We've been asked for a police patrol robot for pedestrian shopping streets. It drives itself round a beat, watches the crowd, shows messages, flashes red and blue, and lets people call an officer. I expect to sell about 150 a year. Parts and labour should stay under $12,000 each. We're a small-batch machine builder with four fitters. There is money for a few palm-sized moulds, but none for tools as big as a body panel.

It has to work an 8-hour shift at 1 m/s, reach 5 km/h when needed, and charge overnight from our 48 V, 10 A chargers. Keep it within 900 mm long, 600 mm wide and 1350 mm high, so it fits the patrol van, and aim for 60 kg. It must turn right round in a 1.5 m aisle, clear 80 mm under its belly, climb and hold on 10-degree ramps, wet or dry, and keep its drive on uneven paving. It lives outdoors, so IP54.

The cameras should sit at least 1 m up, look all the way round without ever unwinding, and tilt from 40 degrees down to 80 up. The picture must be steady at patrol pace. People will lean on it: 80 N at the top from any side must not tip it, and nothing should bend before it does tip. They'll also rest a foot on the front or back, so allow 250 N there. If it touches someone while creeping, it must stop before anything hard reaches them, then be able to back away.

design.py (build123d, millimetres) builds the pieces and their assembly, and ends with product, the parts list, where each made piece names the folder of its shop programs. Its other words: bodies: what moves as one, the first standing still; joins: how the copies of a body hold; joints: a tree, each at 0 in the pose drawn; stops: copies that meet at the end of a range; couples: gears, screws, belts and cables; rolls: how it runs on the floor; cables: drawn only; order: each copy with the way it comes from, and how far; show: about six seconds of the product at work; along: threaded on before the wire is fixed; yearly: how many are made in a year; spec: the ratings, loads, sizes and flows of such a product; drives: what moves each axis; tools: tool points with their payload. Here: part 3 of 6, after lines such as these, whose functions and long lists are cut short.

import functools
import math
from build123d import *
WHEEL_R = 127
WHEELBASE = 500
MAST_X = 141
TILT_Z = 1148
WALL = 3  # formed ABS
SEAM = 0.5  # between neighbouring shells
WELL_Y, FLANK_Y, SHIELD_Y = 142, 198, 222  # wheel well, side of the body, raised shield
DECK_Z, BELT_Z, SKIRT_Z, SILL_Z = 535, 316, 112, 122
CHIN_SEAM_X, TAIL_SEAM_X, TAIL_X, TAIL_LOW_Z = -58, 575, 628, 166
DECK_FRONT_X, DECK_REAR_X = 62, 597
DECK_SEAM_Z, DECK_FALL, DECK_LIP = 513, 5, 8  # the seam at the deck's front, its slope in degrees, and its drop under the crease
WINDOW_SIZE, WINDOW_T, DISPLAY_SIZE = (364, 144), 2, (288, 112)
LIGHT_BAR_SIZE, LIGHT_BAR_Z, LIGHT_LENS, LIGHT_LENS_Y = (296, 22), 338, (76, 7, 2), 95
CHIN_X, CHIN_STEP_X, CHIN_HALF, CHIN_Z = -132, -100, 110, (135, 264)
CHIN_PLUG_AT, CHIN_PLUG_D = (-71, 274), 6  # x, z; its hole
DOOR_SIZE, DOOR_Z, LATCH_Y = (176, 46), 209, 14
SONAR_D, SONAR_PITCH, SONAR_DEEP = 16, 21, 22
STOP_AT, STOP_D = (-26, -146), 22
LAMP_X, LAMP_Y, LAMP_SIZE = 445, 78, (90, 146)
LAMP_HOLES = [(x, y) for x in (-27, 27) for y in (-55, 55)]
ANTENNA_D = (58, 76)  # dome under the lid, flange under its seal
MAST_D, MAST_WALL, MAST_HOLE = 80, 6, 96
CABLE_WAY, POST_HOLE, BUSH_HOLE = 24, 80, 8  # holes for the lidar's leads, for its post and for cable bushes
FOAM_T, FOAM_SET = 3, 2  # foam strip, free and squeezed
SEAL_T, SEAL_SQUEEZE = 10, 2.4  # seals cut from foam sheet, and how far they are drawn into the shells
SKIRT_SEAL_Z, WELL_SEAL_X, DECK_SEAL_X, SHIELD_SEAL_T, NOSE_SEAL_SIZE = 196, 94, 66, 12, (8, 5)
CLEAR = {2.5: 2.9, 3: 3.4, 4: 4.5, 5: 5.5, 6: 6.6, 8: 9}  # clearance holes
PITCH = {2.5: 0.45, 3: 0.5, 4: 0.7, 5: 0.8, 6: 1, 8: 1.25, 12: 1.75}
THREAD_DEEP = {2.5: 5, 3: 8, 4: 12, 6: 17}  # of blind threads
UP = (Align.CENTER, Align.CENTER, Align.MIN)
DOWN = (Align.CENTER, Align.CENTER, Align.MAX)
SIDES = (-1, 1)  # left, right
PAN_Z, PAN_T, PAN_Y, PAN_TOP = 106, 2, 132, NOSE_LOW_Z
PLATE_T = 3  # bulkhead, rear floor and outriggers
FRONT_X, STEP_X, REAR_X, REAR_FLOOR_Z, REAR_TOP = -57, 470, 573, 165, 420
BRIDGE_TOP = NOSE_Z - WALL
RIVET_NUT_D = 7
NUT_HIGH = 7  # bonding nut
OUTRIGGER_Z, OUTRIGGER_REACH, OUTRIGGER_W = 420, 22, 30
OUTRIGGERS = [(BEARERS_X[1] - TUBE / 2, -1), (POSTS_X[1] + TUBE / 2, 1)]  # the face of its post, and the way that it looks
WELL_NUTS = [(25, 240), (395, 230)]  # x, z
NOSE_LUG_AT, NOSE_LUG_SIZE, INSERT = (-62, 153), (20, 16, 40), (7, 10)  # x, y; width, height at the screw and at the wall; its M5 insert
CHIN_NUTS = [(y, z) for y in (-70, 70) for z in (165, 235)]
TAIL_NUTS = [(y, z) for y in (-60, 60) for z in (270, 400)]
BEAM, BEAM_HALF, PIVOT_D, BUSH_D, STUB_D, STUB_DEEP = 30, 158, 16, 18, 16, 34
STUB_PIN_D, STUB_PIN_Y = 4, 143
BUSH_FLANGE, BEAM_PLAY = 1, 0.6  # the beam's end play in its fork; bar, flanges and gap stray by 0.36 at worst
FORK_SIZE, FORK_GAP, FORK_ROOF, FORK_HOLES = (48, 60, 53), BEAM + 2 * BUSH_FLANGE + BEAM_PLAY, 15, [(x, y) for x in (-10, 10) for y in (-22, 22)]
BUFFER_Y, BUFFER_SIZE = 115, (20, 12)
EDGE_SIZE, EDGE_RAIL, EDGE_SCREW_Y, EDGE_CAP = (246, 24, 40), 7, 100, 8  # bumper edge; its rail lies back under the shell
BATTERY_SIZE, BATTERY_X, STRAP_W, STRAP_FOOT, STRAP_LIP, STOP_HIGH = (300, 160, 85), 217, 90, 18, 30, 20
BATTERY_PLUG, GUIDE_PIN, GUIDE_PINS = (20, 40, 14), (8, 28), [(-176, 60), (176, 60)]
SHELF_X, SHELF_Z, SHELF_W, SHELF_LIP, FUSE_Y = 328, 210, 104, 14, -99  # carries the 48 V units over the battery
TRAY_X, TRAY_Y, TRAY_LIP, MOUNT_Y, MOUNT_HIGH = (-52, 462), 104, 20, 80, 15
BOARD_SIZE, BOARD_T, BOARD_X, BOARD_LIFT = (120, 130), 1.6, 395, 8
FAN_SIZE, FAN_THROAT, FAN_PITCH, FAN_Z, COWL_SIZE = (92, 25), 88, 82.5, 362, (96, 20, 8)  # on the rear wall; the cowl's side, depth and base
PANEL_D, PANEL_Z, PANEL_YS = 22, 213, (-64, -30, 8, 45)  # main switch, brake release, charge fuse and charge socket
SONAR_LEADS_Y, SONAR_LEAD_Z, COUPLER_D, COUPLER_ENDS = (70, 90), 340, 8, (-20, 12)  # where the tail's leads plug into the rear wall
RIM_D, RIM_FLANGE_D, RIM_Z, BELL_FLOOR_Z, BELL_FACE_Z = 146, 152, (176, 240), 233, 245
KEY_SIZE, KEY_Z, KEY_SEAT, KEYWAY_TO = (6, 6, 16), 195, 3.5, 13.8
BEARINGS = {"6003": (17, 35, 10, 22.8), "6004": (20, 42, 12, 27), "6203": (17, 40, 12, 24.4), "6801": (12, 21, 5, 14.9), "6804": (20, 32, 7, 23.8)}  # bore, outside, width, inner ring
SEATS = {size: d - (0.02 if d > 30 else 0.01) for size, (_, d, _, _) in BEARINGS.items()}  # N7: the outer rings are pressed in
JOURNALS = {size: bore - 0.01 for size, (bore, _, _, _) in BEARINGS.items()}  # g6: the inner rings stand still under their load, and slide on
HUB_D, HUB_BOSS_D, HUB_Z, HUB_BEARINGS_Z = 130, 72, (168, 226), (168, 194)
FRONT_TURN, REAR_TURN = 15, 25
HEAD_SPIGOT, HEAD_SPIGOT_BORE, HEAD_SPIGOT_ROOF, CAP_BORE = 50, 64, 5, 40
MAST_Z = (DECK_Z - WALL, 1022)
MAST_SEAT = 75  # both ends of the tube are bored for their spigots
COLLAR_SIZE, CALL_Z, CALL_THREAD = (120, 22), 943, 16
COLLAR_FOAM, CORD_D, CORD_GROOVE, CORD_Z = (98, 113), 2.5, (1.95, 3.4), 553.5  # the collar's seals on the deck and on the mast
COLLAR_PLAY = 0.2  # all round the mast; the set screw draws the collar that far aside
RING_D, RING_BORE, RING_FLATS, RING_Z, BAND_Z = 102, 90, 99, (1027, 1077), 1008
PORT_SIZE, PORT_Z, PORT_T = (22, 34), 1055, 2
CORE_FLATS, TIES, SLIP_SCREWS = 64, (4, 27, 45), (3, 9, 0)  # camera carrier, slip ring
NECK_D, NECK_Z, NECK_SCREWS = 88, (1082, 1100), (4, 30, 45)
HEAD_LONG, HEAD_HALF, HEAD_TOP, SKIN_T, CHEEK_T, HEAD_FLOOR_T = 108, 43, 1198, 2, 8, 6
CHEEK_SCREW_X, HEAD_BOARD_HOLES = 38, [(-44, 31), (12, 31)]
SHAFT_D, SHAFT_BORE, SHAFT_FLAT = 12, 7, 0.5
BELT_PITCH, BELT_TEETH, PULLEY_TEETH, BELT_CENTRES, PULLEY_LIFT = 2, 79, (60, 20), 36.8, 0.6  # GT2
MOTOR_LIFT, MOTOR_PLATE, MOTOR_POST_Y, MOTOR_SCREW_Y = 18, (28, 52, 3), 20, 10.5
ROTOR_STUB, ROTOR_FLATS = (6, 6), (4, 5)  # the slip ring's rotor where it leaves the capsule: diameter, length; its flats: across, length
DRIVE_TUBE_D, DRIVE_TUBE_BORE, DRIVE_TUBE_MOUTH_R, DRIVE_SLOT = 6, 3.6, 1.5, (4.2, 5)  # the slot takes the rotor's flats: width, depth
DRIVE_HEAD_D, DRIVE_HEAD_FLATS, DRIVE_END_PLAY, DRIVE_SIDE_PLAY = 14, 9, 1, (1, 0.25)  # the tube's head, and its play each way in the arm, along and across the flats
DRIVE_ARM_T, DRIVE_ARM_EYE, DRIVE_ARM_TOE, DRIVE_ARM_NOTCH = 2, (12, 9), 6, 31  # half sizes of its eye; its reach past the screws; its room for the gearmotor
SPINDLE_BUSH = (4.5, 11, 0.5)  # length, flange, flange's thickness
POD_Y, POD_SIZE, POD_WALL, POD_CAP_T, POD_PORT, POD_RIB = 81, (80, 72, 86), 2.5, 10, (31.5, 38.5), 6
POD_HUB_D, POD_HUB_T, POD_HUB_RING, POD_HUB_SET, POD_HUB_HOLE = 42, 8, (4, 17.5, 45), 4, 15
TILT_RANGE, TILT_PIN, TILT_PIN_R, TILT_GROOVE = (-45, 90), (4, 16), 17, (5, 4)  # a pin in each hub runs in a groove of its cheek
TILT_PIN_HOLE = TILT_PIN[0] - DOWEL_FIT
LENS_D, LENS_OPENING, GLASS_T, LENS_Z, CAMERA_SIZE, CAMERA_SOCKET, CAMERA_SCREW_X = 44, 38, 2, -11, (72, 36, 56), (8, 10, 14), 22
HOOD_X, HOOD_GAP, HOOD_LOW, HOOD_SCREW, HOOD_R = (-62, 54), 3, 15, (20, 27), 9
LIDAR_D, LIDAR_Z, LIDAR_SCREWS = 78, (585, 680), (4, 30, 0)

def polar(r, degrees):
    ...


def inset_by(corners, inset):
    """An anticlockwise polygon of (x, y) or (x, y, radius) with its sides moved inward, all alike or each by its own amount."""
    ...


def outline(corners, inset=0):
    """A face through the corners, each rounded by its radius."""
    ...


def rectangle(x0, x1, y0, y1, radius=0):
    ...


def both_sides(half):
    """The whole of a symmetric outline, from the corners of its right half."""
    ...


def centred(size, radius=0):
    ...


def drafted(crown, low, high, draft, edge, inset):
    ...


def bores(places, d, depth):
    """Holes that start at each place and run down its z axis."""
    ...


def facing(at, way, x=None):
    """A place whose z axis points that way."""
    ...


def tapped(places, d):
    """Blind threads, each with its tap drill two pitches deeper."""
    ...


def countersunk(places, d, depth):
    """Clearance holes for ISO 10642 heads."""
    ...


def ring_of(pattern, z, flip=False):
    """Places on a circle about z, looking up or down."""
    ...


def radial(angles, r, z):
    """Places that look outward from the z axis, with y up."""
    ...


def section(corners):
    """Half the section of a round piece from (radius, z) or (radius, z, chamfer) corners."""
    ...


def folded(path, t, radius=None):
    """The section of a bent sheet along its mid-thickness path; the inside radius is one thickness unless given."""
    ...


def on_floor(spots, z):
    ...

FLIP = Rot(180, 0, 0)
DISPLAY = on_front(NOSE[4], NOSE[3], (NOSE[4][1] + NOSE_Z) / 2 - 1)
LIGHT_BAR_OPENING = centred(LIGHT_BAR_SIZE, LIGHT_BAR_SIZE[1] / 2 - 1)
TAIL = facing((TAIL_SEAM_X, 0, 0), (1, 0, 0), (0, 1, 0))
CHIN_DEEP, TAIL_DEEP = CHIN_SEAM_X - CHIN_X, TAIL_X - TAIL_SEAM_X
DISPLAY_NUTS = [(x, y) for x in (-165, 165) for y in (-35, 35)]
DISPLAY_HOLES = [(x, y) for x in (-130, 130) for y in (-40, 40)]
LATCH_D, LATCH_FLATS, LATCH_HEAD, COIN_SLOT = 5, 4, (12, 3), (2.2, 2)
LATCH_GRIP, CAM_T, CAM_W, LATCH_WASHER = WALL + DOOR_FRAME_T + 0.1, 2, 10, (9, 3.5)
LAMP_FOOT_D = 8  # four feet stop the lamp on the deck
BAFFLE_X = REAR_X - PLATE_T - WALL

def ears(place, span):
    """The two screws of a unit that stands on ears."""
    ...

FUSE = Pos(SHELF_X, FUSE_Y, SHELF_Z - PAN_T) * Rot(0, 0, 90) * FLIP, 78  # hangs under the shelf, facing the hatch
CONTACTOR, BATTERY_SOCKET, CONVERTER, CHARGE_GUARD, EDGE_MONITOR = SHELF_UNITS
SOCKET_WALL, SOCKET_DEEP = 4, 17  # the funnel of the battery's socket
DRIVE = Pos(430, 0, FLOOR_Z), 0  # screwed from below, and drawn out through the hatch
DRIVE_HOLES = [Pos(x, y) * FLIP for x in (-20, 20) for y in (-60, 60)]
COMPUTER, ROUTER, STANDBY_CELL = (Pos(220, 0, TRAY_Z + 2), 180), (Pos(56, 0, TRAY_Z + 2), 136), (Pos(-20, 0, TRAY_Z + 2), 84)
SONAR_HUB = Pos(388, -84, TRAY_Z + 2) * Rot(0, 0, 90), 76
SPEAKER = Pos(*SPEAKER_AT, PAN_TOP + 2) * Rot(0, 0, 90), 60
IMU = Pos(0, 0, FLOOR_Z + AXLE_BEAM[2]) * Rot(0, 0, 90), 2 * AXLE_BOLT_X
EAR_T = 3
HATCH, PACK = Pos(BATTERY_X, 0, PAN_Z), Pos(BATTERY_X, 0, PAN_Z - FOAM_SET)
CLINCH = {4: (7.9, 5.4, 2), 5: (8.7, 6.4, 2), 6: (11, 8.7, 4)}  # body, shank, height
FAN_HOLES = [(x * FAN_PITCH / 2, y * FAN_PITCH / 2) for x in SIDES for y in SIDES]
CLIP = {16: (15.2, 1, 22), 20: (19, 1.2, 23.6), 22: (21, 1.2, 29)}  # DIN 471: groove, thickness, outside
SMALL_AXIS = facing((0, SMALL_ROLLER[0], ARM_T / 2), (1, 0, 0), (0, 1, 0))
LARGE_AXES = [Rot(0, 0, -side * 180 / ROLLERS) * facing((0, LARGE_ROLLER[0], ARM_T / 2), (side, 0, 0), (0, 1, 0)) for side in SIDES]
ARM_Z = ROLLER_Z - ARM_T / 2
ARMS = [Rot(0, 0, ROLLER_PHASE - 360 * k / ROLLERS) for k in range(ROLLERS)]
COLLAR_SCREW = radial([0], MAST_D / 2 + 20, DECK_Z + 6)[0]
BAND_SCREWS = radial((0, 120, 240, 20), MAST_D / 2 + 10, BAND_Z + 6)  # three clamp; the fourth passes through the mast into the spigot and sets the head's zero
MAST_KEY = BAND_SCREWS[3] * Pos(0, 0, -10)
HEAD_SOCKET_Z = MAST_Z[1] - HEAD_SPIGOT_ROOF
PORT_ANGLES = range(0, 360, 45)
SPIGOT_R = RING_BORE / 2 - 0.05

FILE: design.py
def make_mast_collar():
    """Only its foam ring touches the deck, which so takes no load from the mast."""
    r, top, bore, recess = COLLAR_SIZE[0] / 2, DECK_Z + COLLAR_SIZE[1], MAST_D / 2 + COLLAR_PLAY, COLLAR_FOAM[1] / 2 + 0.5
    with BuildPart() as collar:
        revolve(section([(recess, DECK_Z + SEAM), (r, DECK_Z + SEAM), (r, top - 9), (r - 11, top), (bore, top, 0.5), (bore, top - 7), (bore + 5, top - 7),
                         (bore + 5, DECK_Z + FOAM_SET), (recess, DECK_Z + FOAM_SET)]), Axis.Z)
        with Locations((0, 0, CORD_Z)):
            Cylinder(MAST_D / 2 + CORD_GROOVE[0], CORD_GROOVE[1], mode=Mode.SUBTRACT)
        add(bores([COLLAR_SCREW], 4, 18), mode=Mode.SUBTRACT)
    return collar.part


def make_mast_cap():
    bore, top = MAST_D / 2 + 0.15, RING_Z[0] + 3
    with BuildPart() as cap:
        revolve(section([(bore, BAND_Z, 0.5), (RING_D / 2, BAND_Z, 1), (RING_D / 2, RING_Z[0], 0.4), (SPIGOT_R, RING_Z[0]), (SPIGOT_R, top, 0.5), (CAP_BORE / 2, top), (CAP_BORE / 2, MAST_Z[1]), (bore, MAST_Z[1])]), Axis.Z)
        add(bores(ring_of(TIES, top), CLEAR[4], 8), mode=Mode.SUBTRACT)
        add(bores([screw * Pos(0, 0, 2) for screw in BAND_SCREWS], 5, 14), mode=Mode.SUBTRACT)
    return cap.part


def make_head_spigot():  # steadies the head deep in the mast, and carries its socket
    r, bore, pilot, hole, top = MAST_SEAT / 2 - 0.04, HEAD_SPIGOT_BORE / 2, CAP_BORE / 2 - 0.03, PANEL_D / 2 + 0.25, MAST_Z[1]
    with BuildPart() as spigot:
        revolve(section([(hole, HEAD_SOCKET_Z), (bore, HEAD_SOCKET_Z), (bore, top - HEAD_SPIGOT, 0.5), (r, top - HEAD_SPIGOT, 1), (r, top, 0.5), (pilot, top), (pilot, top + 3, 0.5), (pilot - 2, top + 3),
                         (pilot - 2, top), (hole, top)]), Axis.Z)
        add(bores(ring_of(TIES, top), CLEAR[4], HEAD_SPIGOT_ROOF), mode=Mode.SUBTRACT)
        add(bores([MAST_KEY], CLEAR[5], 10), mode=Mode.SUBTRACT)
    return spigot.part


PORT, PORT_LEDGE = centred(PORT_SIZE, PORT_SIZE[0] / 2 - 1), 2

def make_camera_ring():
    with BuildPart() as ring:
        with Locations((0, 0, RING_Z[0])):
            add(sleeve(RING_BORE, RING_D, RING_Z[1] - RING_Z[0]))
        for place in radial(PORT_ANGLES, RING_FLATS / 2, PORT_Z):
            with Locations(place):
                Box(RING_D / 2, RING_D, 4, align=UP, mode=Mode.SUBTRACT)
            extrude(place * outline(PORT), amount=-PORT_T, mode=Mode.SUBTRACT)
            extrude(place * outline(PORT, PORT_LEDGE), amount=-8, mode=Mode.SUBTRACT)
    return ring.part


def make_ring_window():
    with BuildPart() as window:
        extrude(outline(PORT, 0.2), amount=PORT_T)
    return window.part


BASE_LOW_Z = RING_Z[1] - 6


def make_ring_carrier():  # 0.5 short, so that the tie screws clamp the ring and not the plastic
    with BuildPart() as carrier:
        with BuildSketch(Plane.XY.offset(RING_Z[0] + 3)):
            RegularPolygon(CORE_FLATS / 2, 8, major_radius=False, rotation=22.5)
            Circle(22, mode=Mode.SUBTRACT)
            with Locations(*ring_of(TIES, 0)):
                Circle(CLEAR[4] / 2, mode=Mode.SUBTRACT)
        extrude(amount=BASE_LOW_Z - RING_Z[0] - 3.5)
        add(bores(radial(PORT_ANGLES[::2], CORE_FLATS / 2, PORT_Z - 3), 12, 14), mode=Mode.SUBTRACT)
    return carrier.part


HEAD_FLOOR_Z = NECK_Z[1] + HEAD_FLOOR_T
SLIP_RING, SPINDLE_TOP, SPINDLE_FLAT = (12.4, 24), HEAD_FLOOR_Z + PULLEY_LIFT + 16, 8


def make_pan_base():
    """Closes the camera ring and carries the fixed spindle of the pan axis."""
    spindle, groove, seat, top = JOURNALS["6804"] / 2, CLIP[20][0] / 2, HEAD_FLOOR_Z + PULLEY_LIFT, SPINDLE_TOP
    room = SLIP_RING[0] / 2 + 0.05
    with BuildPart() as base:
        revolve(section([(room, BASE_LOW_Z), (SPIGOT_R, BASE_LOW_Z, 0.5), (SPIGOT_R, RING_Z[1]), (RING_D / 2 - 1.5, RING_Z[1]), (RING_D / 2 - 1.5, NECK_Z[0] - 1, 3), (11.5, NECK_Z[0] - 1), (11.5, NECK_Z[0]),
                         (spindle, NECK_Z[0]), (spindle, NECK_Z[1]), (groove, NECK_Z[1]), (groove, NECK_Z[1] + 1.3), (spindle, NECK_Z[1] + 1.3), (spindle, seat, 0.5), (SHAFT_D / 2 - 0.01, seat),
                         (SHAFT_D / 2 - 0.01, top, 0.5), (SHAFT_BORE / 2, top, 0.3), (SHAFT_BORE / 2, BASE_LOW_Z + SLIP_RING[1] + 1), (room, BASE_LOW_Z + SLIP_RING[1] + 1)]), Axis.Z)
        add(bores(ring_of(TIES, NECK_Z[0] - 1), 4, 10), mode=Mode.SUBTRACT)
        add(tapped(ring_of(SLIP_SCREWS, BASE_LOW_Z, flip=True), 2.5), mode=Mode.SUBTRACT)
        with Locations((SHAFT_D / 2 - SHAFT_FLAT + 1, 0, top)):  # flat for the pulley's screw
            Box(2, SHAFT_D, SPINDLE_FLAT, align=DOWN, mode=Mode.SUBTRACT)
    return base.part


# ================================================================ head
CHEEK_Y, HEAD_INSIDE = HEAD_HALF - CHEEK_T, HEAD_LONG / 2 - SKIN_T
CHEEK_HOLES = [(x, side * (HEAD_HALF - CHEEK_T / 2)) for side in SIDES for x in (-CHEEK_SCREW_X, CHEEK_SCREW_X)]
# Both belt stages are alike: the large pulley at the origin, the motor on +x, z away from the wall that carries them.
PAN_STAGE = Pos(0, 0, HEAD_FLOOR_Z)
TILT_STAGE = facing((0, -CHEEK_Y, TILT_Z), (0, 1, 0), (-1, 0, 0))
GEARMOTOR_HOLES = [Pos(0, side * MOTOR_SCREW_Y) * FLIP for side in SIDES]
MOTOR_POSTS = [(BELT_CENTRES, y) for y in (-MOTOR_POST_Y, MOTOR_POST_Y)]


def make_neck():
    seat, wide = SEATS["6804"] / 2, BEARINGS["6804"][2]
    with BuildPart() as neck:
        revolve(section([(seat, NECK_Z[0], 0.3), (NECK_D / 2, NECK_Z[0], 0.5), (NECK_D / 2, NECK_Z[1], 0.5), (seat, NECK_Z[1], 0.3), (seat, NECK_Z[1] - wide), (seat - 1.5, NECK_Z[1] - wide),
                         (seat - 1.5, NECK_Z[0] + wide), (seat, NECK_Z[0] + wide)]), Axis.Z)
        add(tapped(ring_of(NECK_SCREWS, NECK_Z[1]), 4), mode=Mode.SUBTRACT)
    return neck.part


def make_head_floor():
    with BuildPart() as floor:
        with BuildSketch():
            Rectangle(2 * HEAD_INSIDE - 0.6, 2 * HEAD_HALF)
            Circle(14.5, mode=Mode.SUBTRACT)
            for spots, d in ((CHEEK_HOLES, CLEAR[3]), (MOTOR_POSTS, 3)):
                with Locations(*spots):
                    Circle(d / 2, mode=Mode.SUBTRACT)
        extrude(amount=HEAD_FLOOR_T)
        add(countersunk(ring_of(NECK_SCREWS, HEAD_FLOOR_T), 4, HEAD_FLOOR_T), mode=Mode.SUBTRACT)
    return floor.part


CHEEK = rectangle(0.3 - HEAD_INSIDE, HEAD_INSIDE - 0.3, HEAD_FLOOR_Z - TILT_Z, HEAD_TOP - SKIN_T - TILT_Z, 2.5)
CHEEK_BORE, CHEEK_POSTS = 18, [Pos(-x, y, CHEEK_T) for x, y in MOTOR_POSTS + HEAD_BOARD_HOLES]
CHEEK_EDGE_HOLES = [*[facing((side * CHEEK_SCREW_X, CHEEK[0][1], CHEEK_T / 2), (0, -1, 0)) for side in SIDES], facing((0, CHEEK[2][1], CHEEK_T / 2), (0, 1, 0))]
TILT_SWING = (TILT_RANGE[1] - TILT_RANGE[0]) / 2 - math.degrees((TILT_GROOVE[0] - TILT_PIN[0]) / 2 / TILT_PIN_R)
TILT_TRACK = [polar(TILT_PIN_R, 270 + k * TILT_SWING) for k in (-1, 0, 1)]  # the groove's ends and middle


def make_cheek():
    """Its origin is on the tilt axis, with y up and z outward."""
    seat, wide = SEATS["6801"], BEARINGS["6801"][2]
    with BuildPart() as cheek:
        extrude(outline(CHEEK), amount=CHEEK_T)
        add(bores([(0, 0, CHEEK_T)], seat, wide), mode=Mode.SUBTRACT)
        add(bores([(0, 0, CHEEK_T)], CHEEK_BORE, CHEEK_T), mode=Mode.SUBTRACT)
        add(bores(CHEEK_POSTS, 3, CHEEK_T), mode=Mode.SUBTRACT)
        with BuildSketch(Plane.XY.offset(CHEEK_T)):  # its ends stop the tilt
            SlotArc(Edge.make_three_point_arc(*TILT_TRACK), TILT_GROOVE[0])
        extrude(amount=-TILT_GROOVE[1], mode=Mode.SUBTRACT)
        add(tapped(CHEEK_EDGE_HOLES, 3), mode=Mode.SUBTRACT)
    return cheek.part


HEAD_COVER_HOLES = [(0, side * (HEAD_HALF - CHEEK_T / 2)) for side in SIDES]


def make_head_cover():
    x, top = (HEAD_LONG - SKIN_T) / 2, HEAD_TOP - SKIN_T / 2
    with BuildPart() as cover:
        extrude(Plane.XZ * folded([(-x, NECK_Z[1]), (-x, top), (x, top), (x, NECK_Z[1])], SKIN_T), amount=HEAD_HALF + 0.5, both=True)
        add(bores(on_floor(HEAD_COVER_HOLES, HEAD_TOP), CLEAR[3], SKIN_T), mode=Mode.SUBTRACT)
    return cover.part


def make_motor_plate():
    with BuildPart() as plate:
        with BuildSketch():
            RectangleRounded(*MOTOR_PLATE[:2], 3)
            Circle(6.1, mode=Mode.SUBTRACT)
            with Locations((0, -MOTOR_POST_Y), (0, MOTOR_POST_Y)):  # slots, to tighten the belt
                SlotOverall(CLEAR[3] + 2, CLEAR[3], mode=Mode.SUBTRACT)
        extrude(amount=MOTOR_PLATE[2])
        add(countersunk(GEARMOTOR_HOLES, 3, MOTOR_PLATE[2]), mode=Mode.SUBTRACT)
    return plate.part


# The head turns the slip ring's rotor through an arm and a tube, with flats at both of the tube's ends. The rotor's wires rise inside the tube and turn with it.
ROTOR_Z, DRIVE_ARM_Z = BASE_LOW_Z + SLIP_RING[1], HEAD_FLOOR_Z + MOTOR_LIFT + MOTOR_PLATE[2]
DRIVE_TUBE_Z = (ROTOR_Z + ROTOR_STUB[1] - ROTOR_FLATS[1] + DRIVE_END_PLAY, DRIVE_ARM_Z + DRIVE_ARM_T + DRIVE_END_PLAY)
DRIVE_HEAD_Z, DRIVE_FLATS_Z = SPINDLE_TOP + SPINDLE_BUSH[2], DRIVE_ARM_Z - DRIVE_END_PLAY


def make_drive_tube():
    """Its head lies between the spindle's bush and the arm, so the rotor takes torque only."""
    (low, top), r, bore, head = DRIVE_TUBE_Z, DRIVE_TUBE_D / 2 - 0.04, DRIVE_TUBE_BORE / 2, DRIVE_HEAD_D / 2
    with BuildPart() as tube:
        revolve(section([(bore, low), (r, low, 0.3), (r, DRIVE_HEAD_Z), (head, DRIVE_HEAD_Z), (head, top, 0.5), (bore, top)]), Axis.Z)
        fillet(tube.edges().group_by(Axis.Z)[-1].sort_by(SortBy.RADIUS)[0], DRIVE_TUBE_MOUTH_R)  # where the wires leave
        with Locations((0, 0, low)):
            Box(DRIVE_SLOT[0], DRIVE_TUBE_D, DRIVE_SLOT[1], align=UP, mode=Mode.SUBTRACT)
        with Locations(*[(0, side * (DRIVE_HEAD_FLATS + head) / 2, DRIVE_FLATS_Z) for side in SIDES]):
            Box(DRIVE_HEAD_D, head, top - DRIVE_FLATS_Z, align=UP, mode=Mode.SUBTRACT)
    return tube.part


def make_drive_arm():
    """Lies on the pan motor's plate under its two screws; the plate slides beneath it to tighten the belt."""
    (nose, eye), wide, notch = DRIVE_ARM_EYE, MOTOR_PLATE[1] / 2, DRIVE_ARM_NOTCH / 2
    heel, toe = BELT_CENTRES - notch, BELT_CENTRES + DRIVE_ARM_TOE
    half = [(heel, notch, 3), (toe, notch, 1), (toe, wide, 3), (heel, wide, 6), (-nose, eye, 4)]
    with BuildPart() as arm:
        with BuildSketch():
            add(outline([*half, *[(x, -y, radius) for x, y, radius in half[::-1]]]))
            RectangleRounded(DRIVE_HEAD_D + 2 * DRIVE_SIDE_PLAY[0], DRIVE_HEAD_FLATS + 2 * DRIVE_SIDE_PLAY[1], 1, mode=Mode.SUBTRACT)
            with Locations(*MOTOR_POSTS):
                Circle(CLEAR[3] / 2, mode=Mode.SUBTRACT)
        extrude(amount=DRIVE_ARM_T)
    return arm.part


POD_INSIDE = POD_WALL - POD_SIZE[1] / 2  # inner face of the wall toward the block
SHAFT_HALF = POD_Y + POD_INSIDE + POD_HUB_T
SHAFT_FLATS = [*[radial([180], SHAFT_D / 2, side * (POD_Y + POD_INSIDE + POD_HUB_SET))[0] for side in SIDES], *radial([90], SHAFT_D / 2, PULLEY_LIFT + 12.5 - CHEEK_Y)]  # for the pods, for the pulley
SHAFT_SLOT = (6, 26)


def make_tilt_shaft():
    r = SHAFT_D / 2 - 0.005
    with BuildPart() as shaft:
        revolve(section([(SHAFT_BORE / 2, -SHAFT_HALF), (r, -SHAFT_HALF, 0.5), (r, SHAFT_HALF, 0.5), (SHAFT_BORE / 2, SHAFT_HALF)]), Axis.Z)
        with Locations(*SHAFT_FLATS):
            Box(SHAFT_D, 6, 2 * SHAFT_FLAT, mode=Mode.SUBTRACT)
        with BuildSketch(radial([90], 0, 0)[0]):  # camera leads
            SlotOverall(*SHAFT_SLOT[::-1], rotation=90)
        extrude(amount=SHAFT_D, mode=Mode.SUBTRACT)
    return shaft.part


# A pod has its origin on the tilt axis, with y outward and z up.
POD_HUB = facing((0, POD_INSIDE, 0), (0, 1, 0), (-1, 0, 0))
POD_PORTS = [(y, z) for y in (-POD_PORT[0], POD_PORT[0]) for z in (-POD_PORT[1], POD_PORT[1])]
POD_HUB_SCREWS = [POD_HUB * place for place in ring_of(POD_HUB_RING, -POD_WALL, flip=True)]
CAMERA_SCREWS = [Pos(x, 0, -POD_SIZE[2] / 2) * FLIP for x in (-CAMERA_SCREW_X, CAMERA_SCREW_X)]
HOOD_SEATS = [facing((x, POD_SIZE[1] / 2, HOOD_SCREW[1]), (0, 1, 0)) for x in (-HOOD_SCREW[0], HOOD_SCREW[0])]
POD_PORT_HOLES = [facing((side * POD_SIZE[0] / 2, y, z), (side, 0, 0)) for side in SIDES for y, z in POD_PORTS]
POD_SET_SCREW = radial([180], POD_HUB_D / 2, POD_HUB_SET)  # it looks to the pod's open back; so the left hub is turned half round
TILT_PIN_OFF = sum(TILT_RANGE) / 2  # the pin stands that far behind the lowest point; each pod and hub has a second hole, for the other side
POD_PIN_HOLES = [POD_HUB * Pos(*polar(TILT_PIN_R, 270 - side * TILT_PIN_OFF)) for side in SIDES]
HUB_PIN_HOLES = on_floor([polar(TILT_PIN_R, 180 + side * (90 - TILT_PIN_OFF)) for side in SIDES], POD_HUB_T)
POD_OUTLINE = centred(POD_SIZE[1:], 3)


def pod_section():
    """The extruded profile, with a screw port in each corner; the upper ones run down to take the hood's screws."""
    y, z, port, rib = POD_SIZE[1] / 2 - POD_WALL, POD_SIZE[2] / 2 - POD_WALL, POD_RIB, HOOD_SCREW[1] - 4
    with BuildSketch() as profile:
        add(outline(POD_OUTLINE))
        add(outline(both_sides([(y - port, -z, 1), (y - port, port - z, 3), (y, port - z, 1), (y, rib, 1), (y - port, rib, 3), (y - port, z, 1)])), mode=Mode.SUBTRACT)
        with Locations(*POD_PORTS):
            Circle((3 - PITCH[3]) / 2, mode=Mode.SUBTRACT)
    return profile.sketch


def make_pod_body():
    half = POD_SIZE[0] / 2
    with BuildPart() as pod:
        extrude(Plane.YZ * pod_section(), amount=half, both=True)
        add(bores(POD_PORT_HOLES, 3, THREAD_DEEP[3]), mode=Mode.SUBTRACT)
        add(bores([POD_HUB], POD_HUB_HOLE, POD_WALL), mode=Mode.SUBTRACT)
        add(countersunk(POD_HUB_SCREWS, 3, POD_WALL), mode=Mode.SUBTRACT)
        add(bores(CAMERA_SCREWS, CLEAR[3], POD_WALL), mode=Mode.SUBTRACT)
        add(bores(HOOD_SEATS, 3, POD_WALL + POD_RIB), mode=Mode.SUBTRACT)
        add(bores(POD_PIN_HOLES, CLEAR[TILT_PIN[0]], POD_WALL), mode=Mode.SUBTRACT)
    return pod.part


POD_POCKET, POD_POCKET_DEEP = centred((52, 70), 7), 6


def make_pod_back():
    with BuildPart() as cap:
        extrude(outline(POD_OUTLINE), amount=POD_CAP_T)
        extrude(outline(POD_POCKET), amount=POD_POCKET_DEEP, mode=Mode.SUBTRACT)
        add(countersunk(on_floor(POD_PORTS, POD_CAP_T), 3, POD_CAP_T), mode=Mode.SUBTRACT)
    return cap.part


def make_pod_front():
    with BuildPart() as cap:
        add(make_pod_back())
        add(bores([(0, LENS_Z, POD_CAP_T)], LENS_D, GLASS_T), mode=Mode.SUBTRACT)
        add(bores([(0, LENS_Z, POD_CAP_T)], LENS_OPENING, POD_CAP_T), mode=Mode.SUBTRACT)
    return cap.part


def make_pod_hub():
    boss = POD_Y + POD_INSIDE - HEAD_HALF
    with BuildPart() as hub:
        revolve(section([(SHAFT_D / 2, -boss, 0.3), (POD_HUB_HOLE / 2 - 0.1, -boss), (POD_HUB_HOLE / 2 - 0.1, 0), (POD_HUB_D / 2, 0), (POD_HUB_D / 2, POD_HUB_T, 0.5), (SHAFT_D / 2, POD_HUB_T)]), Axis.Z)
        add(bores(ring_of(POD_HUB_RING, POD_HUB_T), 3, POD_HUB_T), mode=Mode.SUBTRACT)
        add(bores(POD_SET_SCREW, 4, POD_HUB_D / 2), mode=Mode.SUBTRACT)
        add(bores(HUB_PIN_HOLES, TILT_PIN_HOLE, POD_HUB_T), mode=Mode.SUBTRACT)
    return hub.part


def make_right_hood():
    y, z = POD_SIZE[1] / 2 + HOOD_GAP + SKIN_T / 2, POD_SIZE[2] / 2 + HOOD_GAP + SKIN_T / 2
    with BuildPart() as hood:
        extrude(Plane.YZ.offset(HOOD_X[0]) * folded([(-POD_SIZE[1] / 2, z), (y, z), (y, HOOD_LOW)], SKIN_T, HOOD_R), amount=HOOD_X[1] - HOOD_X[0])
        fillet(hood.edges().filter_by(Axis.Y).group_by(Axis.Z)[0], 6)
        add(bores([seat * Pos(0, 0, HOOD_GAP + SKIN_T) for seat in HOOD_SEATS], CLEAR[3], SKIN_T), mode=Mode.SUBTRACT)
    return hood.part


def make_left_hood():
    with BuildPart() as hood:
        add(make_right_hood())
        mirror(about=Plane.XZ, mode=Mode.REPLACE)
    return hood.part


# ================================================================ bought units
def sleeve(bore, d, high):
    """A plain ring, washer, spacer or bush on z = 0."""
    with BuildPart() as ring:
        Cylinder(d / 2, high, align=UP)
        if bore:
            Cylinder(bore / 2, high, align=UP, mode=Mode.SUBTRACT)
    return ring.part


def turned(*corners):
    with BuildPart() as piece:
        revolve(section(corners), Axis.Z)
    return piece.part


def on_ears(size, span, fins, sockets):
    with BuildPart() as unit:
        extrude(outline(centred(size, 3)), amount=size[2])
        if span:
            with BuildSketch():
                RectangleRounded(min(size[0], 40), span + 10, 4)
            extrude(amount=EAR_T)
            add(bores(ears(Pos(0, 0, EAR_T), span), CLEAR[4], EAR_T), mode=Mode.SUBTRACT)
        if fins:
            with Locations((0, 0, size[2])), GridLocations(0, (size[1] - 12) / fins, 1, fins):
                Box(size[0], (size[1] - 12) / fins / 2, 7, align=DOWN, mode=Mode.SUBTRACT)
        with Locations(*[(x, y, size[2] - 8) for x, y in sockets]):
            Box(12, 12, 8 + SOCKET_HIGH, align=UP)
    return unit.part


SOCKET_HIGH = 5
UNITS = {  # place and screws, size, fins, sockets
    "Fuse holder": (FUSE, (26, 64, 24), 0, [(0, -25), (0, 25)]),
    "Battery socket": (BATTERY_SOCKET, (32, 50, 16), 0, [(0, 17), (0, -17), (0, 0)]),  # plus, minus, charge
    "Converter": (CONVERTER, (56, 70, 32), 7, [(-8, -20), (-8, 20)]),
    "Contactor": (CONTACTOR, (40, 40, 56), 0, [(-10, -9), (10, -9), (0, 11)]),
    "Charge guard": (CHARGE_GUARD, (26, 50, 28), 5, [(0, -14), (0, 14), (0, 0)]),  # plus in, plus out, common minus
    "Edge monitor": (EDGE_MONITOR, (36, 60, 24), 0, [(x, y) for x in (-9, 9) for y in (-18, 18)]),
    "Standby cell": (STANDBY_CELL, (58, 70, 22), 0, [(0, 0)]),
    "Servo drive": (DRIVE, (60, 150, 36), 12, [(-15, -62), (-15, 62), (-15, -30), (-15, -5), (15, 0), (15, 30)]),
    "Computer": (COMPUTER, (130, 166, 58), 16, [(x, y) for x in (-50, 50, 0) for y in (-60, -20, 20, 60)]),
    "Router": (ROUTER, (84, 122, 30), 0, [(x, y) for x in (-28, 28) for y in (-40, 0, 40)]),
    "Inertial unit": (IMU, (30, 24, 22), 0, [(0, 0)]),
    "Sonar hub": (SONAR_HUB, (30, 66, 14), 0, [*[(x, y) for y in (25, 8, -9) for x in (-7, 7)], (0, -26)]),
}


def make_unit(name):
    """A cased unit with two screw ears, cooling fins and sockets on top."""
    (_, span), size, fins, sockets = UNITS[name]
    return on_ears(size, span, fins, sockets)


def make_servo_drive():
    with BuildPart() as drive:
        add(make_unit("Servo drive"))
        add(bores(DRIVE_HOLES, 4, 8), mode=Mode.SUBTRACT)
    return drive.part


PLUG_TOP = PAN_Z - FOAM_SET + BATTERY_SIZE[2] + BATTERY_PLUG[2] - SHELF_Z  # of the battery's plug, from the shelf


def make_battery_socket():  # its contacts float 1.5 each way in the case
    plug = centred(BATTERY_PLUG, 2)
    with BuildPart() as socket:
        add(make_unit("Battery socket"))
        extrude(outline(plug, -SOCKET_WALL), amount=-SOCKET_DEEP)
        loft([Pos(0, 0, -SOCKET_DEEP) * outline(plug, -2.5), Pos(0, 0, PLUG_TOP) * outline(plug, -1.5)], ruled=True, mode=Mode.SUBTRACT)
    return socket.part


def make_battery():
    with BuildPart() as battery:
        extrude(outline(centred(BATTERY_SIZE, 8)), amount=BATTERY_SIZE[2])
        extrude(PACK.inverse() * BATTERY_SOCKET[0] * Pos(0, 0, PLUG_TOP) * outline(centred(BATTERY_PLUG, 2)), amount=-BATTERY_PLUG[2])
    return battery.part


def make_speaker():
    with BuildPart() as speaker:
        with BuildSketch():
            SlotOverall(SPEAKER[1] + 10, 12, rotation=90)
        extrude(amount=EAR_T)
        revolve(section([(0, 0), (25, 0), (25, 4), (16, 14), (16, 24), (0, 24)]), Axis.Z)
        Cone(22, 6, 9, align=UP, mode=Mode.SUBTRACT)
        add(bores(ears(Pos(0, 0, EAR_T), SPEAKER[1]), CLEAR[4], EAR_T), mode=Mode.SUBTRACT)
    return speaker.part


def make_fan():
    side, deep = FAN_SIZE
    with BuildPart() as fan:
        with BuildSketch():
            RectangleRounded(side, side, 4)
            Circle(FAN_THROAT / 2, mode=Mode.SUBTRACT)
            Circle(17)
            with PolarLocations(30, 7):
                Rectangle(30, 1.5, rotation=20)
            with Locations(*FAN_HOLES):
                Circle(CLEAR[4] / 2, mode=Mode.SUBTRACT)
        extrude(amount=deep)
    return fan.part


def slab(size, radius=2):
    with BuildPart() as piece:
        extrude(outline(centred(size, radius)), amount=size[2])
    return piece.part


def make_bumper_edge():
    long, high, deep = EDGE_SIZE
    profile = [(-high / 2, 0), (high / 2, 0), (high / 2, deep, 7), (-high / 2, deep, 7)]
    with BuildPart() as edge:
        extrude(Plane.YZ * outline(profile), amount=long / 2, both=True)
        add(bores([Pos(x, 0) * FLIP for x in (-EDGE_SCREW_Y, EDGE_SCREW_Y)], 4, EDGE_RAIL), mode=Mode.SUBTRACT)
        with BuildSketch(*[Plane.YZ.offset(side * (long / 2 - EDGE_CAP)) for side in SIDES]):  # seams of the end caps
            add(outline(profile, -1))
            add(outline(profile, 0.6), mode=Mode.SUBTRACT)
        extrude(amount=SEAM, both=True, mode=Mode.SUBTRACT)
    return edge.part


def make_sonar():
    with BuildPart() as sonar:
        with BuildSketch():
            SlotCenterToCenter(SONAR_PITCH, SONAR_D + 7, rotation=90)
        extrude(amount=1.2)
        with Locations((0, -SONAR_PITCH / 2), (0, SONAR_PITCH / 2)):
            Cylinder(SONAR_D / 2 - 0.15, 16, align=DOWN)
            with Locations((0, 0, 0.4)):
                add(sleeve(SONAR_D - 2, SONAR_D + 1.5, 1), mode=Mode.SUBTRACT)
        with Locations((0, SONAR_PITCH / 2)):  # socket
            Cylinder(COUPLER_D / 2, SONAR_DEEP, align=DOWN)
    return sonar.part


def make_sonar_coupler():
    r, (inner, outer) = COUPLER_D / 2, COUPLER_ENDS
    return turned((0, inner), (r - 1, inner), (r - 1, -12), (r, -12), (r, 0), (r + 2.5, 0), (r + 2.5, 4, 0.5), (r, 4), (r, outer, 0.5), (0, outer))


LIGHT_LENSES = [Pos(side * LIGHT_LENS_Y, 0, -LIGHT_LENS[2]) for side in SIDES]


def make_light_bar():
    with BuildPart() as bar:
        extrude(outline(LIGHT_BAR_OPENING, 0.6), amount=-WALL)
        extrude(Pos(0, 0, -WALL) * outline(LIGHT_BAR_OPENING, -4), amount=-18)
        add([place * slab(LIGHT_LENS) for place in LIGHT_LENSES], mode=Mode.SUBTRACT)
    return bar.part


def make_display():
    with BuildPart() as display:
        Box(*DISPLAY_SIZE, WALL + NUT_HIGH - 1, align=UP)
        add(bores([Pos(x, y) * FLIP for x, y in DISPLAY_HOLES], 4, 8), mode=Mode.SUBTRACT)
    return display.part


LAMP_BASE_T, LAMP_LENS_T, LAMP_BOSS = 10, 14, (11, 15)  # the screws' bosses stand above the lens, so no water gathers on them


def make_lamp_base():
    with BuildPart() as base:
        add(drafted(inset_by(centred(LAMP_SIZE, 16), 6), 0, LAMP_BASE_T, 16, 2, 0))
        with Locations(*LAMP_HOLES):
            Cylinder(LAMP_FOOT_D / 2, FOAM_SET, align=DOWN)
        add(bores(on_floor(LAMP_HOLES, LAMP_BASE_T), CLEAR[4], LAMP_BASE_T + FOAM_SET), mode=Mode.SUBTRACT)
        Box(10, 10, SOCKET_HIGH, align=DOWN)  # socket
    return base.part


def make_lamp_lens():
    with BuildPart() as lens:
        add(drafted(inset_by(centred(LAMP_SIZE, 18), 10), 0, LAMP_LENS_T, 6, 4, 0))
        with Locations((0, 0, LAMP_LENS_T)):  # prisms
            with GridLocations(9, 0, 5, 1):
                Box(1.6, LAMP_SIZE[1] - 32, 1.6, rotation=(0, 45, 0), mode=Mode.SUBTRACT)
            with GridLocations(0, 9, 1, 11):
                Box(LAMP_SIZE[0] - 30, 1.2, 1.2, rotation=(45, 0, 0), mode=Mode.SUBTRACT)
        with Locations(*LAMP_HOLES):
            Cylinder(LAMP_BOSS[0] / 2, LAMP_BOSS[1], align=UP)
        add(bores(on_floor(LAMP_HOLES, LAMP_BOSS[1]), CLEAR[4], LAMP_BOSS[1]), mode=Mode.SUBTRACT)
    return lens.part


def make_lidar():
    with BuildPart() as lidar:
        Cylinder(LIDAR_D / 2, LIDAR_Z[1] - LIDAR_Z[0], align=UP)
        add(bores(ring_of(LIDAR_SCREWS, 0, flip=True), 4, 8), mode=Mode.SUBTRACT)
    return lidar.part


def make_panel_part(head_d, head_high, long):
    """A switch, socket or fuse holder with a threaded barrel; the panel's face is z = 0."""
    d = PANEL_D
    return turned((0, -long), (d / 2 - 2, -long), (d / 2 - 2, -12), (d / 2, -12), (d / 2, 0), (head_d / 2, 0), (head_d / 2, head_high, 1), (head_d / 2 - 4, head_high), (head_d / 2 - 4, head_high - 1),
                  (head_d / 2 - 5, head_high - 1), (head_d / 2 - 5, head_high), (0, head_high))


def make_call_button():
    r, head, high = CALL_THREAD / 2, 15, 10
    with BuildPart() as button:
        revolve(section([(0, -16), (r - 2, -16), (r - 2, -12), (r, -12), (r, 0), (0, 0)]), Axis.Z)
        revolve(Plane.XZ * outline([(0, 0), (head, 0), (head, high - 4, 5), (head / 2, high, 16), (0, high)]), Axis.Z)
    return button.part


def make_stop_button():  # a low mushroom, which a palm can strike
    r, head = STOP_D / 2, 14
    with BuildPart() as button:
        revolve(section([(0, -40), (r - 2, -40), (r - 2, -12), (r, -12), (r, 0), (r + 2, 0), (r + 2, 1.5, 0.5), (r - 3, 1.5), (r - 3, 5), (0, 5)]), Axis.Z)
        revolve(Plane.XZ * outline([(0, 5), (head, 5), (head, 8, 2), (head / 2, 9, 20), (0, 9)]), Axis.Z)
    return button.part


def make_outlet_cowl():
    """Behind the fan, inside the tail; the air lifts its flaps, and they fall shut when the fan stops."""
    side, deep, base = COWL_SIZE
    with BuildPart() as cowl:
        add(slab((side, side, deep), 4))
        extrude(Pos(0, 0, base) * outline(centred((side, side), 4), 2), amount=deep, mode=Mode.SUBTRACT)
        with Locations((0, 0, deep)), GridLocations(0, 22, 1, 4):
            Box(side - 2, 1, 22, rotation=(30, 0, 0))
        add(bores([FLIP], FAN_THROAT, base), mode=Mode.SUBTRACT)
        add(bores(on_floor(FAN_HOLES, base), 4, base), mode=Mode.SUBTRACT)
    return cowl.part


SEAM_SEAL_X = (DECK_SEAL_X + SEAL_T - DECK_FRONT_X - 1, round((BAFFLE_X - SEAL_T - DECK_FRONT_X) / math.cos(math.radians(DECK_FALL))) + 1)  # along the deck's rim


def make_seam_seal():
    """A P-profile: its flag is stuck inside the side panel's top edge, and its bulb stands above the seam and bears on the deck's lip."""
    with BuildPart() as seal:
        with BuildSketch(Plane.YZ):
            add(outline(rectangle(-2, 0, -13, 3)))
            with Locations((-2.3, 3)):
                Circle(3.5)
        extrude(amount=(SEAM_SEAL_X[1] - SEAM_SEAL_X[0]) / 2, both=True)
    return seal.part


def make_drain_valve():
    r = BUSH_HOLE / 2
    return turned((0, -SEAL_T - 6), (1, -SEAL_T - 6), (r + 0.7, -SEAL_T), (r, -SEAL_T), (r, 0), (r + 2, 0), (r + 2, 1), (r - 1.5, 1), (r - 1.5, -SEAL_T), (0, -SEAL_T - 5))


def make_satellite_antenna():
    dome, flange, high = ANTENNA_D[0] / 2, ANTENNA_D[1] / 2, DECK_Z - WALL - BRIDGE_TOP
    return turned((0, 0), (flange, 0), (flange, high - FOAM_SET), (dome, high - FOAM_SET), (dome, high), (0, high))


def make_ring_camera():
    with BuildPart() as camera:
        Box(22, 22, 4, align=UP)
        Cylinder(7, 12, align=UP)
    return camera.part


def make_camera():
    long, wide, high = CAMERA_SIZE
    floor = POD_WALL - POD_SIZE[2] / 2
    with BuildPart() as camera:
        with Locations((0, 0, floor)):
            Box(*CAMERA_SIZE, align=UP)
        with Locations(facing((-long / 2, 0, LENS_Z), (-1, 0, 0))):
            Cylinder(LENS_D / 2 - 5, 9, align=UP)
        with Locations((long / 2 + CAMERA_SOCKET[0] / 2, 0)):
            Box(*CAMERA_SOCKET)
        add(bores([screw * Pos(0, 0, -POD_WALL) for screw in CAMERA_SCREWS], 3, 6), mode=Mode.SUBTRACT)
    return camera.part

def make_head_board():
    with BuildPart() as board:
        with BuildSketch():
            Rectangle(64, 28)
            with Locations(*[(x - sum(x for x, _ in HEAD_BOARD_HOLES) / 2, 0) for x, _ in HEAD_BOARD_HOLES]):
                Circle(1.6, mode=Mode.SUBTRACT)
        extrude(amount=BOARD_T)
        with Locations((0, 0, BOARD_T)):
            with GridLocations(15, 0, 3, 1):
                Box(9, 9, 2, align=UP)
            with GridLocations(12, 20, 4, 2):
                Box(10, 5, 6, align=UP)
    return board.part


GEARMOTOR_SHAFT, GEARMOTOR_LONG = (5, 19), 48


def make_gearmotor():
    with BuildPart() as motor:
        Cylinder(13.5, 20, align=UP)
        Cylinder(6, 2, align=DOWN)
        extrude(Pos(0, 0, 20) * outline(centred((28, 28), 3)), amount=GEARMOTOR_LONG - 20)
        add(bores([(0, 0, 6)], GEARMOTOR_SHAFT[0] + 0.06, 8), mode=Mode.SUBTRACT)
        add(bores(GEARMOTOR_HOLES, 3, 6), mode=Mode.SUBTRACT)
    return motor.part


def make_gearmotor_shaft():
    d, long = GEARMOTOR_SHAFT
    with BuildPart() as shaft:
        with Locations((0, 0, 6)):
            Cylinder(d / 2, long + 6, align=DOWN)
        with Locations((d / 2 - SHAFT_FLAT + 1, 0, -3)):
            Box(2, d, long, align=DOWN, mode=Mode.SUBTRACT)
    return shaft.part


def pitch_r(teeth):
    return teeth * BELT_PITCH / (2 * math.pi)


def make_pulley(teeth, bore, hub):
    """GT2, for a belt of 6: flanges and teeth from z = 0 to 9, then the hub."""
    r = pitch_r(teeth) - 0.254
    with BuildPart() as pulley:
        with BuildSketch(Plane.XY.offset(1)):
            Circle(r)
            with PolarLocations(r, teeth):
                Rectangle(1.5, 1.2, mode=Mode.SUBTRACT)
        extrude(amount=7)
        with Locations((0, 0, 0), (0, 0, 8)):
            Cylinder(r + 2, 1, align=UP)
        with Locations((0, 0, 9)):
            Cylinder(hub / 2, 7, align=UP)
        Cylinder(bore / 2, 16, align=UP, mode=Mode.SUBTRACT)
        add(bores(radial([0], hub / 2, 12.5), 4, hub / 2), mode=Mode.SUBTRACT)
    return pulley.part


def make_belt():  # its teeth are left off
    lean = math.degrees(math.acos((pitch_r(PULLEY_TEETH[0]) - pitch_r(PULLEY_TEETH[1])) / BELT_CENTRES))
    with BuildPart() as belt:
        with BuildSketch():
            for out, mode in ((0.6, Mode.ADD), (-0.254, Mode.SUBTRACT)):
                large, small = (pitch_r(teeth) + out for teeth in PULLEY_TEETH)
                a, b = polar(large, lean), (BELT_CENTRES + polar(small, lean)[0], polar(small, lean)[1])
                with BuildLine():
                    Line(a, b)
                    ThreePointArc(b, (BELT_CENTRES + small, 0), (b[0], -b[1]))
                    Line((b[0], -b[1]), (a[0], -a[1]))
                    ThreePointArc((a[0], -a[1]), (-large, 0), a)
                make_face(mode=mode)
        extrude(amount=6)
    return belt.part


# ================================================================ standard parts
SOCKET_HEADS = {2.5: (4.5, 2), 3: (5.5, 2.5), 4: (7, 3), 5: (8.5, 4), 6: (10, 5), 8: (13, 6)}  # head, key
BUTTON_HEADS = {3: (5.7, 1.65, 2), 4: (7.6, 2.2, 2.5), 5: (9.5, 2.75, 3), 6: (10.5, 3.3, 4), 8: (14, 4.4, 5)}  # head, height, key


@functools.cache
def make_screw(norm, d, long):
    key = SOCKET_HEADS[d][1] if norm == "ISO4762" else d / 2 if norm == "ISO4026" else BUTTON_HEADS[d][2]
    with BuildPart() as screw:
        Cylinder(d / 2, long, align=DOWN)
        top = 0
        if norm == "ISO4762":
            top = d
            Cylinder(SOCKET_HEADS[d][0] / 2, top, align=UP)
        elif norm == "ISO7380":
            head, top, _ = BUTTON_HEADS[d]
            revolve(Plane.XZ * outline([(0, 0), (head / 2, 0), (head / 2, 0.15 * top), (0.3 * head, top, top), (0, top)]), Axis.Z)
        elif norm == "ISO10642":
            Cone(d / 2, 1.12 * d, 0.62 * d, align=DOWN)
        with BuildSketch(Plane.XY.offset(top)):
            RegularPolygon(key / 2, 6, major_radius=False)
        extrude(amount=-0.4 * d, mode=Mode.SUBTRACT)
    return screw.part


def make_dowel(d, long):
    return turned((0, 0), (d / 2, 0, d / 10), (d / 2, long, d / 10), (0, long))


def make_nut(d, flats, high):
    with BuildPart() as nut:
        with BuildSketch():
            RegularPolygon(flats / 2, 6, major_radius=False)
            Circle(d / 2, mode=Mode.SUBTRACT)
        extrude(amount=high)
    return nut.part


STUD = 6  # of a hexagon standoff


def make_standoff(d, flats, long):
    with BuildPart() as standoff:
        with BuildSketch():
            RegularPolygon(flats / 2, 6, major_radius=False)
        extrude(amount=long)
        Cylinder(d / 2, STUD, align=DOWN)
        add(bores([(0, 0, long)], d, min(10, long - 1)), mode=Mode.SUBTRACT)
    return standoff.part


def make_inner_ring(size):
    bore, _, wide, split = BEARINGS[size]
    return sleeve(bore, split, wide)


def make_outer_ring(size):
    _, d, wide, split = BEARINGS[size]
    return sleeve(split + 0.06, d, wide)


def make_circlip(d):
    groove, t, outside = CLIP[d]
    with BuildPart() as clip:
        add(sleeve(groove, outside, t))
        with Locations((0, -d / 2)):
            Box(3, d, t, align=UP, mode=Mode.SUBTRACT)
    return clip.part


def make_key():
    with BuildPart() as key:
        with BuildSketch():
            SlotOverall(KEY_SIZE[2], KEY_SIZE[0], rotation=90)
        extrude(amount=KEY_SIZE[1])
    return key.part


def make_clinch_nut(d):
    body, shank, high = CLINCH[d]
    return turned((d / 2, -0.9), (shank / 2, -0.9), (shank / 2, 0), (body / 2, 0), (body / 2, high), (d / 2, high))


def make_rivet_nut():
    return turned((2.5, -11), (RIVET_NUT_D / 2, -11), (RIVET_NUT_D / 2, 0), (5, 0), (5, 1), (2.5, 1))


def make_bonding_nut():
    return turned((0, 0), (12, 0), (12, 1.2), (5, 1.2), (5, NUT_HIGH), (2.5, NUT_HIGH), (2.5, 0.4), (0, 0.4))


def make_tray_mount():
    return turned((0, -10), (2.5, -10), (2.5, 0), (7.5, 0), (7.5, MOUNT_HIGH), (2.5, MOUNT_HIGH), (2.5, MOUNT_HIGH - 7), (0, MOUNT_HIGH - 7))


def make_buffer():
    return turned((0, -10), (3, -10), (3, 0), (BUFFER_SIZE[0] / 2, 0), (BUFFER_SIZE[0] / 2, BUFFER_SIZE[1]), (0, BUFFER_SIZE[1]))


def make_pivot_bush():
    return turned((PIVOT_D / 2 + 0.01, -11), (BUSH_D / 2, -11), (BUSH_D / 2, 0), (12, 0), (12, BUSH_FLANGE), (PIVOT_D / 2 + 0.01, BUSH_FLANGE))


def make_cable_bush():
    """A push-in grommet: its cone ends in a barb behind the sheet, and its bore grips the lead."""
    r, low = BUSH_HOLE / 2, -PLATE_T
    return turned((1.25, low - 4), (r - 1.5, low - 4), (r + 0.7, low), (r, low), (r, 0), (r + 2, 0), (r + 2, 1.5, 0.5), (1.25, 1.5))


def make_chin_plug():
    r = CHIN_PLUG_D / 2
    return turned((0, -WALL - 4), (r - 1, -WALL - 4), (r + 0.4, -WALL), (r, -WALL), (r, 0), (r + 2, 0), (r + 2, 2, 1), (0, 2))


def make_guide_pin():
    r, high = GUIDE_PIN[0] / 2, GUIDE_PIN[1]
    return turned((0, -STUD), (2.5, -STUD), (2.5, 0), (r, 0), (r, high - 2 * r), (1, high), (0, high))


def make_mast_seal():
    with BuildPart() as ring:
        Torus(MAST_D / 2 + CORD_D / 2, CORD_D / 2)
    return ring.part


def make_stub_pin():
    with BuildPart() as pin:
        add(sleeve(STUB_PIN_D - 1.6, STUB_PIN_D + 0.04, BEAM))
        Box(0.6, STUB_PIN_D, BEAM, align=(Align.CENTER, Align.MIN, Align.MIN), mode=Mode.SUBTRACT)
    return pin.part


def make_latch_stud():
    (head, high), seat = LATCH_HEAD, -LATCH_GRIP - CAM_T + 0.2
    with BuildPart() as stud:
        revolve(section([(0, -13), (2, -13), (2, seat), (LATCH_D / 2, seat), (LATCH_D / 2, 0), (head / 2, 0), (head / 2, high, 0.8), (0, high)]), Axis.Z)
        with Locations(*[(side * (LATCH_FLATS / 2 + 1), 0, -LATCH_GRIP) for side in SIDES]):  # flats for the cam
            Box(2, LATCH_D, -LATCH_GRIP - seat, align=DOWN, mode=Mode.SUBTRACT)
        with Locations((0, 0, high)):
            Box(COIN_SLOT[0], head, COIN_SLOT[1], align=DOWN, mode=Mode.SUBTRACT)
    return stud.part


ROTOR_DEEP = SLIP_RING[1] - 2  # in the capsule; its rings, brushes and bearings are left off


def make_slip_ring():
    with BuildPart() as ring:
        Cylinder(SLIP_RING[0] / 2, SLIP_RING[1], align=UP)
        Cylinder(12, 2, align=DOWN)
        add(bores(ring_of(SLIP_SCREWS, 0), CLEAR[2.5], 2), mode=Mode.SUBTRACT)
        add(bores([(0, 0, SLIP_RING[1])], ROTOR_STUB[0] + 0.06, ROTOR_DEEP), mode=Mode.SUBTRACT)
    return ring.part


def make_slip_ring_rotor():
    (d, long), (flats, flats_long) = ROTOR_STUB, ROTOR_FLATS
    with BuildPart() as rotor:
        add(turned((0, -ROTOR_DEEP), (d / 2, -ROTOR_DEEP), (d / 2, long), (0, long)))
        with Locations(*[(side * (flats + d) / 2, 0, long) for side in SIDES]):
            Box(d, d, flats_long, align=DOWN, mode=Mode.SUBTRACT)
        chamfer(rotor.edges().group_by(Axis.Z)[-1], 0.3)
    return rotor.part


def make_spindle_bush():
    (long, flange, t), bore, r = SPINDLE_BUSH, DRIVE_TUBE_D / 2 + 0.01, SHAFT_BORE / 2 + 0.02
    return turned((bore, t - long), (r, t - long, 0.3), (r, 0), (flange / 2, 0), (flange / 2, t), (bore, t, 0.3))


# ================================================================ where everything goes
def each(frames, *places):
    return [frame * place for frame in frames for place in places or [Location()]]


def lifted(places, z):
    return each(places, Pos(0, 0, z))


def across(x):
    """The place of a flat piece that stands across the robot."""
    return [facing((x, 0, 0), (1, 0, 0), (0, 1, 0))]


HOME = [Location()]
MAST = [Pos(MAST_X, 0, 0)]
PIVOT = Pos(WHEELBASE, 0, WHEEL_R)
AXLES, STUBS = ([facing((x, 0, WHEEL_R), (0, side, 0), (-side, 0, 0)) for side in SIDES] for x in (0, WHEELBASE))
FRONT_WHEELS, REAR_WHEELS = each(AXLES, Rot(0, 0, FRONT_TURN)), each(STUBS, Rot(0, 0, REAR_TURN))
WHEEL_FACES = lifted(FRONT_WHEELS, BELL_FACE_Z) + lifted(REAR_WHEELS, HUB_Z[1])
ARM_FRAMES = each(REAR_WHEELS, *ARMS)
SMALL_ROLLERS, LARGE_ROLLERS = (each(lifted(ARM_FRAMES, ARM_Z), axis) for axis in (SMALL_AXIS, LARGE_AXES[1]))
PIVOT_PIN = PIVOT * facing((FORK_SIZE[0] / 2, 0, 0), (1, 0, 0))
PANEL_NUTS = [facing((x, side * (y - WALL), z), (0, -side, 0)) for side in SIDES
              for x, y, z in [*[(x, WELL_Y, z) for x, z in WELL_NUTS], *[(x + way * OUTRIGGER_REACH, SHIELD_Y, OUTRIGGER_Z) for x, way in OUTRIGGERS]]]
WINDOW_NUTS = [DISPLAY * Pos(x, y, -WALL) * FLIP for x, y in DISPLAY_NUTS]
FRONT_NUTS = [facing((CHIN_X + WALL, y, z), (1, 0, 0)) for y, z in CHIN_NUTS]
BACK_NUTS = [facing((TAIL_X - WALL, y, z), (-1, 0, 0)) for y, z in TAIL_NUTS]
CHIN_SPACER, TAIL_SPACER = FRONT_X - CHIN_X - WALL - NUT_HIGH, TAIL_X - WALL - NUT_HIGH - REAR_X
DOOR = TAIL * Pos(0, DOOR_Z, TAIL_DEEP)
LATCH = DOOR * Pos(0, LATCH_Y)
SOCKETS = [facing((REAR_X, y, PANEL_Z), (1, 0, 0)) for y in PANEL_YS]
HEAD_SOCKET = Pos(MAST_X, 0, HEAD_SOCKET_Z) * FLIP
CLAMPS = [PACK * Rot(0, 0, side * 90) for side in SIDES]
NOSE_LUGS = [Pos(NOSE_LUG_AT[0], side * NOSE_LUG_AT[1], PAN_TOP + PAN_T) * Rot(0, 0, 90 - side * 90) for side in SIDES]
COUPLERS = [facing((REAR_X, side * y, SONAR_LEAD_Z), (1, 0, 0)) for y in SONAR_LEADS_Y for side in SIDES]
